Several of our gripper customers pick bottle caps and other small mouldings with a hole in the middle, and our ordinary vacuum cups just suck air through it. I want a suction cup for these parts in our range, about 50,000 a year since they wear out. Holes run from 4 to 10 mm, and the flat face around them can be as small as 22 mm across. It has to lift 0.2 kg at 60 kPa of vacuum with a safety factor of three, and some lines pull 70 kPa. Parts come warm from the moulding machine, up to 120 °C.

The feeders put the hole within 0.4 mm of the cup's centre, but the tops vary by 2 mm in height and some parts lie up to 8 degrees out of square. Don't press on them with more than 25 N. The cups sit at a 30 mm pitch and mustn't touch each other, even pressed down. Keep each one under 6 g, because the heads move fast, and within 35 mm of the nipple's shoulder.

It must go on the push-on nipple we already make: flat shoulder at least 12 mm across, then a groove 8.8 mm in diameter and 4 mm wide, then a head 10.5 mm in diameter and 4 mm long, with a 4 mm air passage through it. Operators change cups by hand at the machine, without tools. We have rubber and plastics presses, mixing, ovens, turning, milling and our own toolroom, and the usual outside suppliers for springs, pressings, bonded parts and plating.

---

**What the hole and the feeder demand**

The lift is 0.2 × 9.81 × 3 = 5.9 N at 60 kPa. An open 10 mm hole has 78.5 mm² of area against 12.6 mm² in the nipple's 4 mm passage, so no useful vacuum builds up until the hole is shut. Once it is shut, the air in it pushes back on whatever shuts it, with 78.5 × 0.06 = 4.7 N, or 5.5 N at 70 kPa.

An 8 degree slant puts one side of an 18.5 mm rim 18.5 × tan 8° = 2.6 mm lower than the other. The 2 mm of height variation comes on top.

**Shutting the hole before sealing the face**

1. **A plug ahead of the rim, on the cup's axis.** The vacuum then works in the ring between plug and rim.
   - A ring-shaped cup with a fixed inner lip loses, because both lips must land in one plane. On a slanted part the outer one lands first and can hold the inner one open.
   - A spring plunger loses too. Its pin needs a rigid guide on the axis. In the nipple the pin would take up the 4 mm air passage; in the cup the guide would have to fit the 3 mm left above the nipple's head at full travel.
   - So the plug is a rubber disc on a short stem, in one piece with the cup.

2. **Rim 18.5 mm, collar 20 mm.** The collar fits the 22 mm face with 1 mm each side, more than the 0.4 mm placing error. The rim's land is 0.5 mm wide, so the ring inside it runs from 17.5 mm down to the 10 mm hole: 162 mm². At 60 kPa that pulls 9.7 N. The disc pushes back on the part and takes some of this; I estimate 7 N remains.

3. **Disc 13 mm, domed by 0.9 mm.** It overlaps a 10 mm hole by 1.5 mm all round, or 1.1 mm at the worst placing. The dome enters that hole by 0.5 mm and helps it centre. The edge is 0.25 mm thick.

**Letting the disc retreat, then holding it up**

4. **The port face is the disc's spring.** It is a 0.9 mm diaphragm across the collar. The crown stands 5.6 mm above the rim, so the disc must move back about 5 mm before the rim lands. The bellows wall is 2.2 mm; bending stiffness goes with thickness cubed, so the wall is about 15 times stiffer by thickness alone. The disc therefore gives way first and leaves most of the bellows stroke for the rim.

5. **A shoulder on the disc's back.** It is 12.6 mm across and meets the port face after 4.35 mm of retreat, 0.8 mm inside the collar's inner wall. From there the air load from the hole goes mostly through the shoulder into the collar and bellows, and no longer through the 4 mm stem alone. The collar wall is 2.4 mm to keep the rim from rolling in.

6. **A dish 0.4 mm deep.** Its flat floor is 13.1 mm across after the corner radius, so the disc has room to sink into it behind the rim.

**Keeping an air path behind a closed disc**

7. **Eight ports of 1.5 mm on a 10 mm circle.** They total 14.1 mm², slightly more than the nipple's passage.

8. **Four grooves across the shoulder.** With the shoulder down all round, the ports would be cut off from the ring. The grooves are 1 mm wide and about 0.4 mm deep, and open at both ends, which makes eight ways. They close partly under pressure, but the ring they empty is small.

**Stroke inside 35 mm of height**

9. **One fold.** A plain cup has too little stroke for 2.6 mm of slant or 2 mm of height on top of the disc's retreat. One fold should take either, though not the full sum of both. A second fold like this one, 9.7 mm from neck to waist, would bring the cup to 39.7 mm. Inside, the cones are about 7 mm apart at a 6 mm radius, and I count on 7 mm of stroke. With the disc's 5 mm that gives 12 mm from first touch.

10. **Fold 24.5 mm across, wall 2.2 mm.** The wall has to press the rim on harder than the vacuum draws it off, yet stay under 25 N. My estimate is 13 N at 8 mm of approach and 19 N at full stroke. The fold swells to an estimated 27 mm, inside the 30 mm pitch. The waist is 11.2 mm open inside, so nearly all of the port ring looks straight through it. The inside corners are rounded against tearing.

**Gripping the existing nipple**

11. **An 8 mm rib, 4 mm high.** It stretches 10% in the 8.8 mm groove, which makes the seal, and 31% on its way over the head. Its back edge carries the pull. The flat between its rounded corners runs from 9 to 9.5 mm in diameter as moulded, 7.3 mm², so 7 N puts about 1 N/mm² on it until the rubber gives and the corners bear too. The 10.5 mm socket takes the head. At full travel the port face comes down to about 11 mm above the nipple's shoulder, and the head ends at 8 mm.

**One rubber, and a mould that lets go of it**

12. **High-tear silicone, 50 Shore A.** Nitrile hardens in steady use at 120 °C; this grade is good to about 200 °C. The high-tear grade is needed for demoulding as well: the core is 18.1 mm wide and leaves through the 8 mm bore, a stretch of 126%.

13. **Compression moulding.** Liquid silicone injection could fill the shape, but it creeps into fine gaps, and this tool has many partings. Stiff gum stock flashes less there. At an estimated five-minute cure, 50,000 cups take about 4,200 hours of curing alone on one cavity, so output is a matter of adding cavities. The mould asks this of the shape:
   - Partings lie at the neck's end, the collar's back, the dish floor and the disc's edge, off the sealing rim.
   - Two splits form the body and two more reach under the disc. The grooves run parallel, the way these splits draw; radial ones would lock them in.
   - The core enters through the neck and carries the port pins.

There are no bought parts, cables or hoses. Air goes through the nipple.

**Making**

1. Mix silicone, curing agent and orange-red pigment on the mill; weigh the charge.
2. Spray the core with release agent, close the mould and cure at about 175 °C.
3. Draw the body splits, blow air into the core and strip the cup from it. Then draw the stem splits and take the cup out by its neck.
4. Trim off the flash, post-cure for four hours at 200 °C, and check that all eight ports are open.

**Fitting and replacing**

1. Wet the nipple and push the neck on until it meets the shoulder. To change a cup, pull it off by hand.
2. Set the approach to 8 mm past first touch on the lowest part, or 10 mm where parts lie slanted.
3. Test the grip. A short reverse blow releases the part.

**Check against the brief**

- 0.2 kg at 60 kPa, factor three: to be tested; estimated 7 N against 5.9 N.
- Holes of 4 to 10 mm, 0.4 mm off centre, up to 70 kPa: to be tested. I expect a 10 mm hole to hold up to 0.5 mm off.
- 22 mm face: met, collar 20 mm.
- 2 mm height variation with 8 degrees of slant: missed when both come together. Set for slanted parts, the approach runs from 10 to 12 mm, which uses the whole travel on the axis, and the high side of the rim needs another 9.25 × tan 8° = 1.3 mm. Slanted parts may vary in height by about 0.7 mm. Either one alone is to be tested. To take both, the bellows needs a taller fold before release, with at least 7 + 1.3 = 8.3 mm of stroke, for which 5 mm of length is still free; it may press harder and swell wider, so both have to be worked out again. The model still has the shorter fold.
- 25 N press force: to be tested; estimated 19 N at full stroke, and more if the bellows is pressed on after it has closed on one side.
- 120 °C: met by the silicone grade.
- 30 mm pitch: met at rest with 24.5 mm; the 27 mm when pressed is to be tested.
- 35 mm length: met, 30 mm.
- 6 g: met by estimate, about 4.5 g.
- Nipple and change by hand: the sizes fit; push-on force to be tested.
- 50,000 a year: to be tested; it needs more than one cavity unless the press runs round the clock. Not costed.

Weak spots, of which the slanted part and the stripping stay open:

- A 10 mm hole 1 mm off centre will probably weep once the part hangs.
- A slanted part must be free to swing square as it is lifted, or the rim can reopen. Whether the feeders leave it free has still to be asked of the customers. If they don't, the taller fold must also keep the rim down at 8 degrees with the vacuum on, and has to be worked out for that before release.
- At 40 kPa the hold falls to an estimated 3 N, good for about 0.1 kg.
- Stripping the cup from its core is the least certain step in making it, and needs a trial first.

design.py (build123d, millimetres) builds the pieces and their assembly, and ends with product, the parts list, where each made piece names the folder of its shop programs. Its other words: bodies: what moves as one, the first standing still; joints: a tree, each at 0 in the pose drawn; order: each copy with the way it comes from, and how far; show: about six seconds of the product at work; stands: false if it is held, hung or bolted down; mounted: what a wall, door or bench holds; part_of: the larger machine; limbs: a latch, tab or flap that bends as part of its piece; yearly: how many are made in a year; spec: the ratings, loads, sizes and flows of such a product; tools: tool points with their payload.

FILE: design.py
"""Hole-plugging bellows suction cup: one silicone moulding, standing on its neck.

The disc shuts the hole in the work, the collar's rim seals round it, and the ring between
them is emptied through the ports, the bellows and the neck.
"""

from math import degrees, radians, tan

from build123d import *


HEIGHT = 30

# Neck: its rib stretches into the groove of a push-on vacuum nipple (groove 8.8 x 4, head 10.5)
NECK_D = 16
NECK_H = 8.8
BORE_D = 8
RIB_H = 4
SOCKET_D = 10.5  # room for the nipple's head behind the rib

# Bellows
FOLD_D = 24.5
FOLD_Z = 13.8
FOLD_LAND = 0.6
WAIST_D = 15  # where the cones meet; wide enough to stay off the ports when the bellows is closed
WAIST_Z = 18.5
WAIST_R = 0.6
WALL = 2.2  # presses the rim on harder than the vacuum draws it off, and doesn't snap through
FOLD_R = 1  # inside the fold

# Collar, with the sealing rim and the dished port face
COLLAR_D = 20  # the cup's nominal diameter
COLLAR_Z = 21
COLLAR_LAND = 0.4  # the narrow band at its back edge
RIM_D = 18.5
RIM_Z = 24.4
RIM_LAND = 0.5
DISH = 0.4
FACE_D = 14  # the dish's flat floor; the disc's edge sinks into it, behind the rim
DISH_R = 4
COLLAR_WALL = 2.4  # keeps the rim from rolling in, and carries the disc's shoulder
FACE_T = 0.9  # gives way until the disc's shoulder bears beside the collar
PORTS = 8
PORT_D = 1.5
PORT_CIRCLE_D = 10

# Plugging disc
DISC_D = 13
DISC_RISE = 0.9
DISC_EDGE = 0.25
SHOULDER_D = 12.6  # rests on the port face and props the disc all round against the air in the hole
SHOULDER_H = 0.5  # holds the disc's thin edge off the port face
DISC_BACK_ANGLE = 18
STEM_D = 4
STEM_R = 0.8
GROOVES = 4  # across the shoulder: eight ways for the air from the work to the ports
GROOVE_W = 1
GROOVE_PITCH = 2.2
GROOVE_END_D = 9  # over the ports
GROOVE_RUN_OUT = 1

BLEND_R = 0.5
LEAD_IN = 0.2

# Elastic travel
RETREAT = 5  # of the disc, until it lies level with the rim
STROKE = 7  # until the cones lie on each other
TILT = 10

FACE_Z = RIM_Z - DISH
CEILING_Z = FACE_Z - FACE_T
DISC_Z = HEIGHT - DISC_RISE
DISC_EDGE_Z = DISC_Z - DISC_EDGE
SHOULDER_Z = DISC_EDGE_Z - SHOULDER_H
DISC_BACK_Z = SHOULDER_Z - (SHOULDER_D - STEM_D) / 2 * tan(radians(DISC_BACK_ANGLE))

# Corners of the outer half section (radius, height), from the neck up
HEEL = (NECK_D / 2, 0)
NECK_ROOT = (NECK_D / 2, NECK_H)
FOLD = [(FOLD_D / 2, FOLD_Z - FOLD_LAND / 2), (FOLD_D / 2, FOLD_Z + FOLD_LAND / 2)]
WAIST = (WAIST_D / 2, WAIST_Z)
COLLAR = [(COLLAR_D / 2, COLLAR_Z - COLLAR_LAND / 2), (COLLAR_D / 2, COLLAR_Z + COLLAR_LAND / 2)]
RIM = [(RIM_D / 2, RIM_Z), (RIM_D / 2 - RIM_LAND, RIM_Z)]
FACE = (FACE_D / 2, FACE_Z)
STEM = [(STEM_D / 2, FACE_Z), (STEM_D / 2, DISC_BACK_Z)]
SHOULDER = (SHOULDER_D / 2, SHOULDER_Z)
DISC = [(DISC_D / 2, DISC_EDGE_Z), (DISC_D / 2, DISC_Z)]
CROWN = (0, HEIGHT)


def corners(sketch, *points):
    """The sketch's vertices at these points."""
    return [sketch.vertices().sort_by_distance(Vector(point))[0] for point in points]


def behind(start, end, wall=WALL):
    """The line that runs one wall inside a flank of the half section."""
    along = (Vector(end) - Vector(start)).normalized()
    return Axis(Vector(start) + along.rotate(Axis.Z, 90) * wall, along)


def skin_section():
    """Half section of the outside: neck, fold, waist, collar, port face, stem and disc."""
    with BuildSketch(Plane.XZ) as section:
        with BuildLine():
            Polyline(CROWN, (0, 0), HEEL, NECK_ROOT, *FOLD, WAIST, *COLLAR, *RIM, FACE, *STEM, SHOULDER, *DISC)
            TangentArc(CROWN, DISC[1], tangent=(1, 0))
        make_face()
        fillet(corners(section, NECK_ROOT, *FOLD), BLEND_R)
        fillet(corners(section, WAIST), WAIST_R)
        fillet(corners(section, FACE), DISH_R)
        fillet(corners(section, *STEM), STEM_R)
        chamfer(corners(section, HEEL), LEAD_IN)
    return section.sketch


def chamber_section():
    """Half section of the air space: bore, socket, and the chamber that follows fold and collar."""
    flanks = [
        Axis((SOCKET_D / 2, 0), (0, 1)),
        behind(NECK_ROOT, FOLD[0]),
        behind(FOLD[1], WAIST),
        behind(WAIST, COLLAR[0]),
        behind(COLLAR[1], RIM[0], COLLAR_WALL),
        behind(FACE, STEM[0], FACE_T),
    ]
    root, fold, waist, collar, eaves = (a.intersect(b) for a, b in zip(flanks, flanks[1:]))
    mouth = [(BORE_D / 2 + LEAD_IN, 0), (BORE_D / 2, LEAD_IN)]
    rib, socket = (BORE_D / 2, RIB_H), (SOCKET_D / 2, RIB_H)
    with BuildSketch(Plane.XZ) as section:
        with BuildLine():
            Polyline((0, 0), *mouth, rib, socket, root, fold, waist, collar, eaves, (0, CEILING_Z), close=True)
        make_face()
        fillet(corners(section, rib, socket, collar, eaves), BLEND_R)
        fillet(corners(section, fold), FOLD_R)
        fillet(corners(section, root, waist), WAIST_R + WALL)
    return section.sketch


def port_pattern():
    """The ring of vacuum ports, on the underside of the port face."""
    with BuildSketch(Plane.XY.offset(CEILING_Z)) as ports:
        with PolarLocations(PORT_CIRCLE_D / 2, PORTS):
            Circle(PORT_D / 2)
    return ports.sketch


def air_grooves():
    """The grooves in the disc's back, as deep as the shoulder; they run along X, the way the mould draws."""
    floor_z = DISC_EDGE_Z - (DISC_D - GROOVE_END_D) / 2 * tan(radians(DISC_BACK_ANGLE))
    with BuildPart() as grooves:
        with BuildSketch(Plane.XZ):
            Polygon(DISC[0], (GROOVE_END_D / 2, floor_z), (GROOVE_END_D / 2 - GROOVE_RUN_OUT, DISC_BACK_Z),
                    (DISC_D / 2, DISC_BACK_Z), align=None)
        revolve(axis=Axis.Z)
        with BuildSketch(Plane.XY.offset(DISC_BACK_Z)):
            with GridLocations(0, GROOVE_PITCH, 1, GROOVES):
                Rectangle(RIM_D, GROOVE_W)
        extrude(amount=HEIGHT - DISC_BACK_Z, mode=Mode.INTERSECT)
    return grooves.part


def outside():
    """The cup's solid outer form."""
    with BuildPart() as form:
        revolve(skin_section(), Axis.Z)
        add(air_grooves(), mode=Mode.SUBTRACT)
    return form.part


def make_suction_cup():
    with BuildPart() as cup:
        add(outside())
        revolve(chamber_section(), Axis.Z, mode=Mode.SUBTRACT)
        extrude(port_pattern(), RIM_Z - CEILING_Z, mode=Mode.SUBTRACT)
    return cup.part


if __name__ == "__main__":
    cup = make_suction_cup()
    assembly = Compound(children=[
        Location((0, 0, 0)) * cup,  # Suction cup-1
    ])

# Nothing is driven; the rubber springs back. On a flat work with a hole of 4 to 10, about 5 N push the disc home
# and seal the rim. Pressed 8 from first touch (13 N), the rim bears 6 to 8 N, and about as much at 70 kPa of vacuum;
# a slant of 10 degrees wants 10 to 11, and the whole stroke takes 19 N. At 70 kPa the disc keeps a 10 hole shut
# up to 0.5 off centre, and an 8 hole up to 1. At 60 kPa the cup holds about 7 N.
DISC_TRAVEL = RETREAT + STROKE
BAND_Z = (17, 18)
BOX_R = FOLD_D / 2 + 1


def zone(bottom, top):
    return [[-BOX_R, -BOX_R, bottom], [BOX_R, BOX_R, top]]


def pressed(retreat, stroke, tilt=0):
    """The limbs' values for a retreat and a stroke in millimetres."""
    return {"disc": (retreat + stroke) / DISC_TRAVEL, "stroke": stroke / STROKE, "tilt": tilt}


product = {
    "name": "Hole-plugging bellows suction cup",
    "yearly": 50000,
    "part_of": "vacuum gripper",
    "stands": False,
    "mounted": ["Suction cup-1"],  # by its neck, on the gripper's nipple
    "pieces": {"Suction cup": {"folder": "suction_cup", "material": "silicone", "finish": "#dd5f30 rubber"}},  # high-tear grade, 50 Shore A
    "bodies": {"cup": ["Suction cup-1"]},
    "joints": [],
    "limbs": [
        {"name": "disc", "of": "Suction cup-1", "box": zone(FACE_Z + STEM_R, HEIGHT + 1),
         "at": [-degrees(DISC_TRAVEL), 0, FACE_Z], "axis": [0, 1, 0], "range": [0, 1]},
        {"name": "stroke", "of": "Suction cup-1", "box": zone(BAND_Z[1], HEIGHT + 1),
         "at": [-degrees(STROKE), 0, FACE_Z], "axis": [0, 1, 0], "range": [0, 1]},
        {"name": "tilt", "of": "Suction cup-1", "box": zone(-1, BAND_Z[0]),
         "at": [0, 0, BAND_Z[0]], "axis": [0, 1, 0], "range": [-TILT, TILT]},
    ],
    "tools": [{"on": "Suction cup-1", "at": [0, 0, RIM_Z], "payload_kg": 0.2}],  # at 60 kPa, under a third of what it holds
    "order": [{"put": ["Suction cup-1"]}],
    "show": [
        {"move": pressed(RETREAT, 2.5), "seconds": 1.4},  # the disc plugs the hole and gives way, and the rim seals
        {"move": pressed(RETREAT, 5, TILT), "seconds": 0.8},  # the bellows takes up a slant between holder and work
        {"move": pressed(RETREAT, 5, -TILT), "seconds": 1.2},
        {"move": pressed(RETREAT, 6), "seconds": 0.8},  # and a work that stands high
        {"move": pressed(RETREAT, 1.5), "seconds": 1},  # lifted, the work hangs on the vacuum
        {"move": pressed(0, 0), "seconds": 1},  # blown off
    ],
    "spec": {
        "size": [FOLD_D, FOLD_D, HEIGHT],
        "grams": 4,
        "flows": [{"of": "air", "bar": -0.6, "in": [0, -PORT_CIRCLE_D / 2, FACE_Z - 0.2], "out": [0, 0, 1], "bore": 1.2}],
        "loads": [{"on": "Suction cup-1", "newtons": 7, "way": [0, 0, 1], "at": [RIM_D / 2, 0, RIM_Z]}],  # pull-off; it acts all round the rim
    },
}
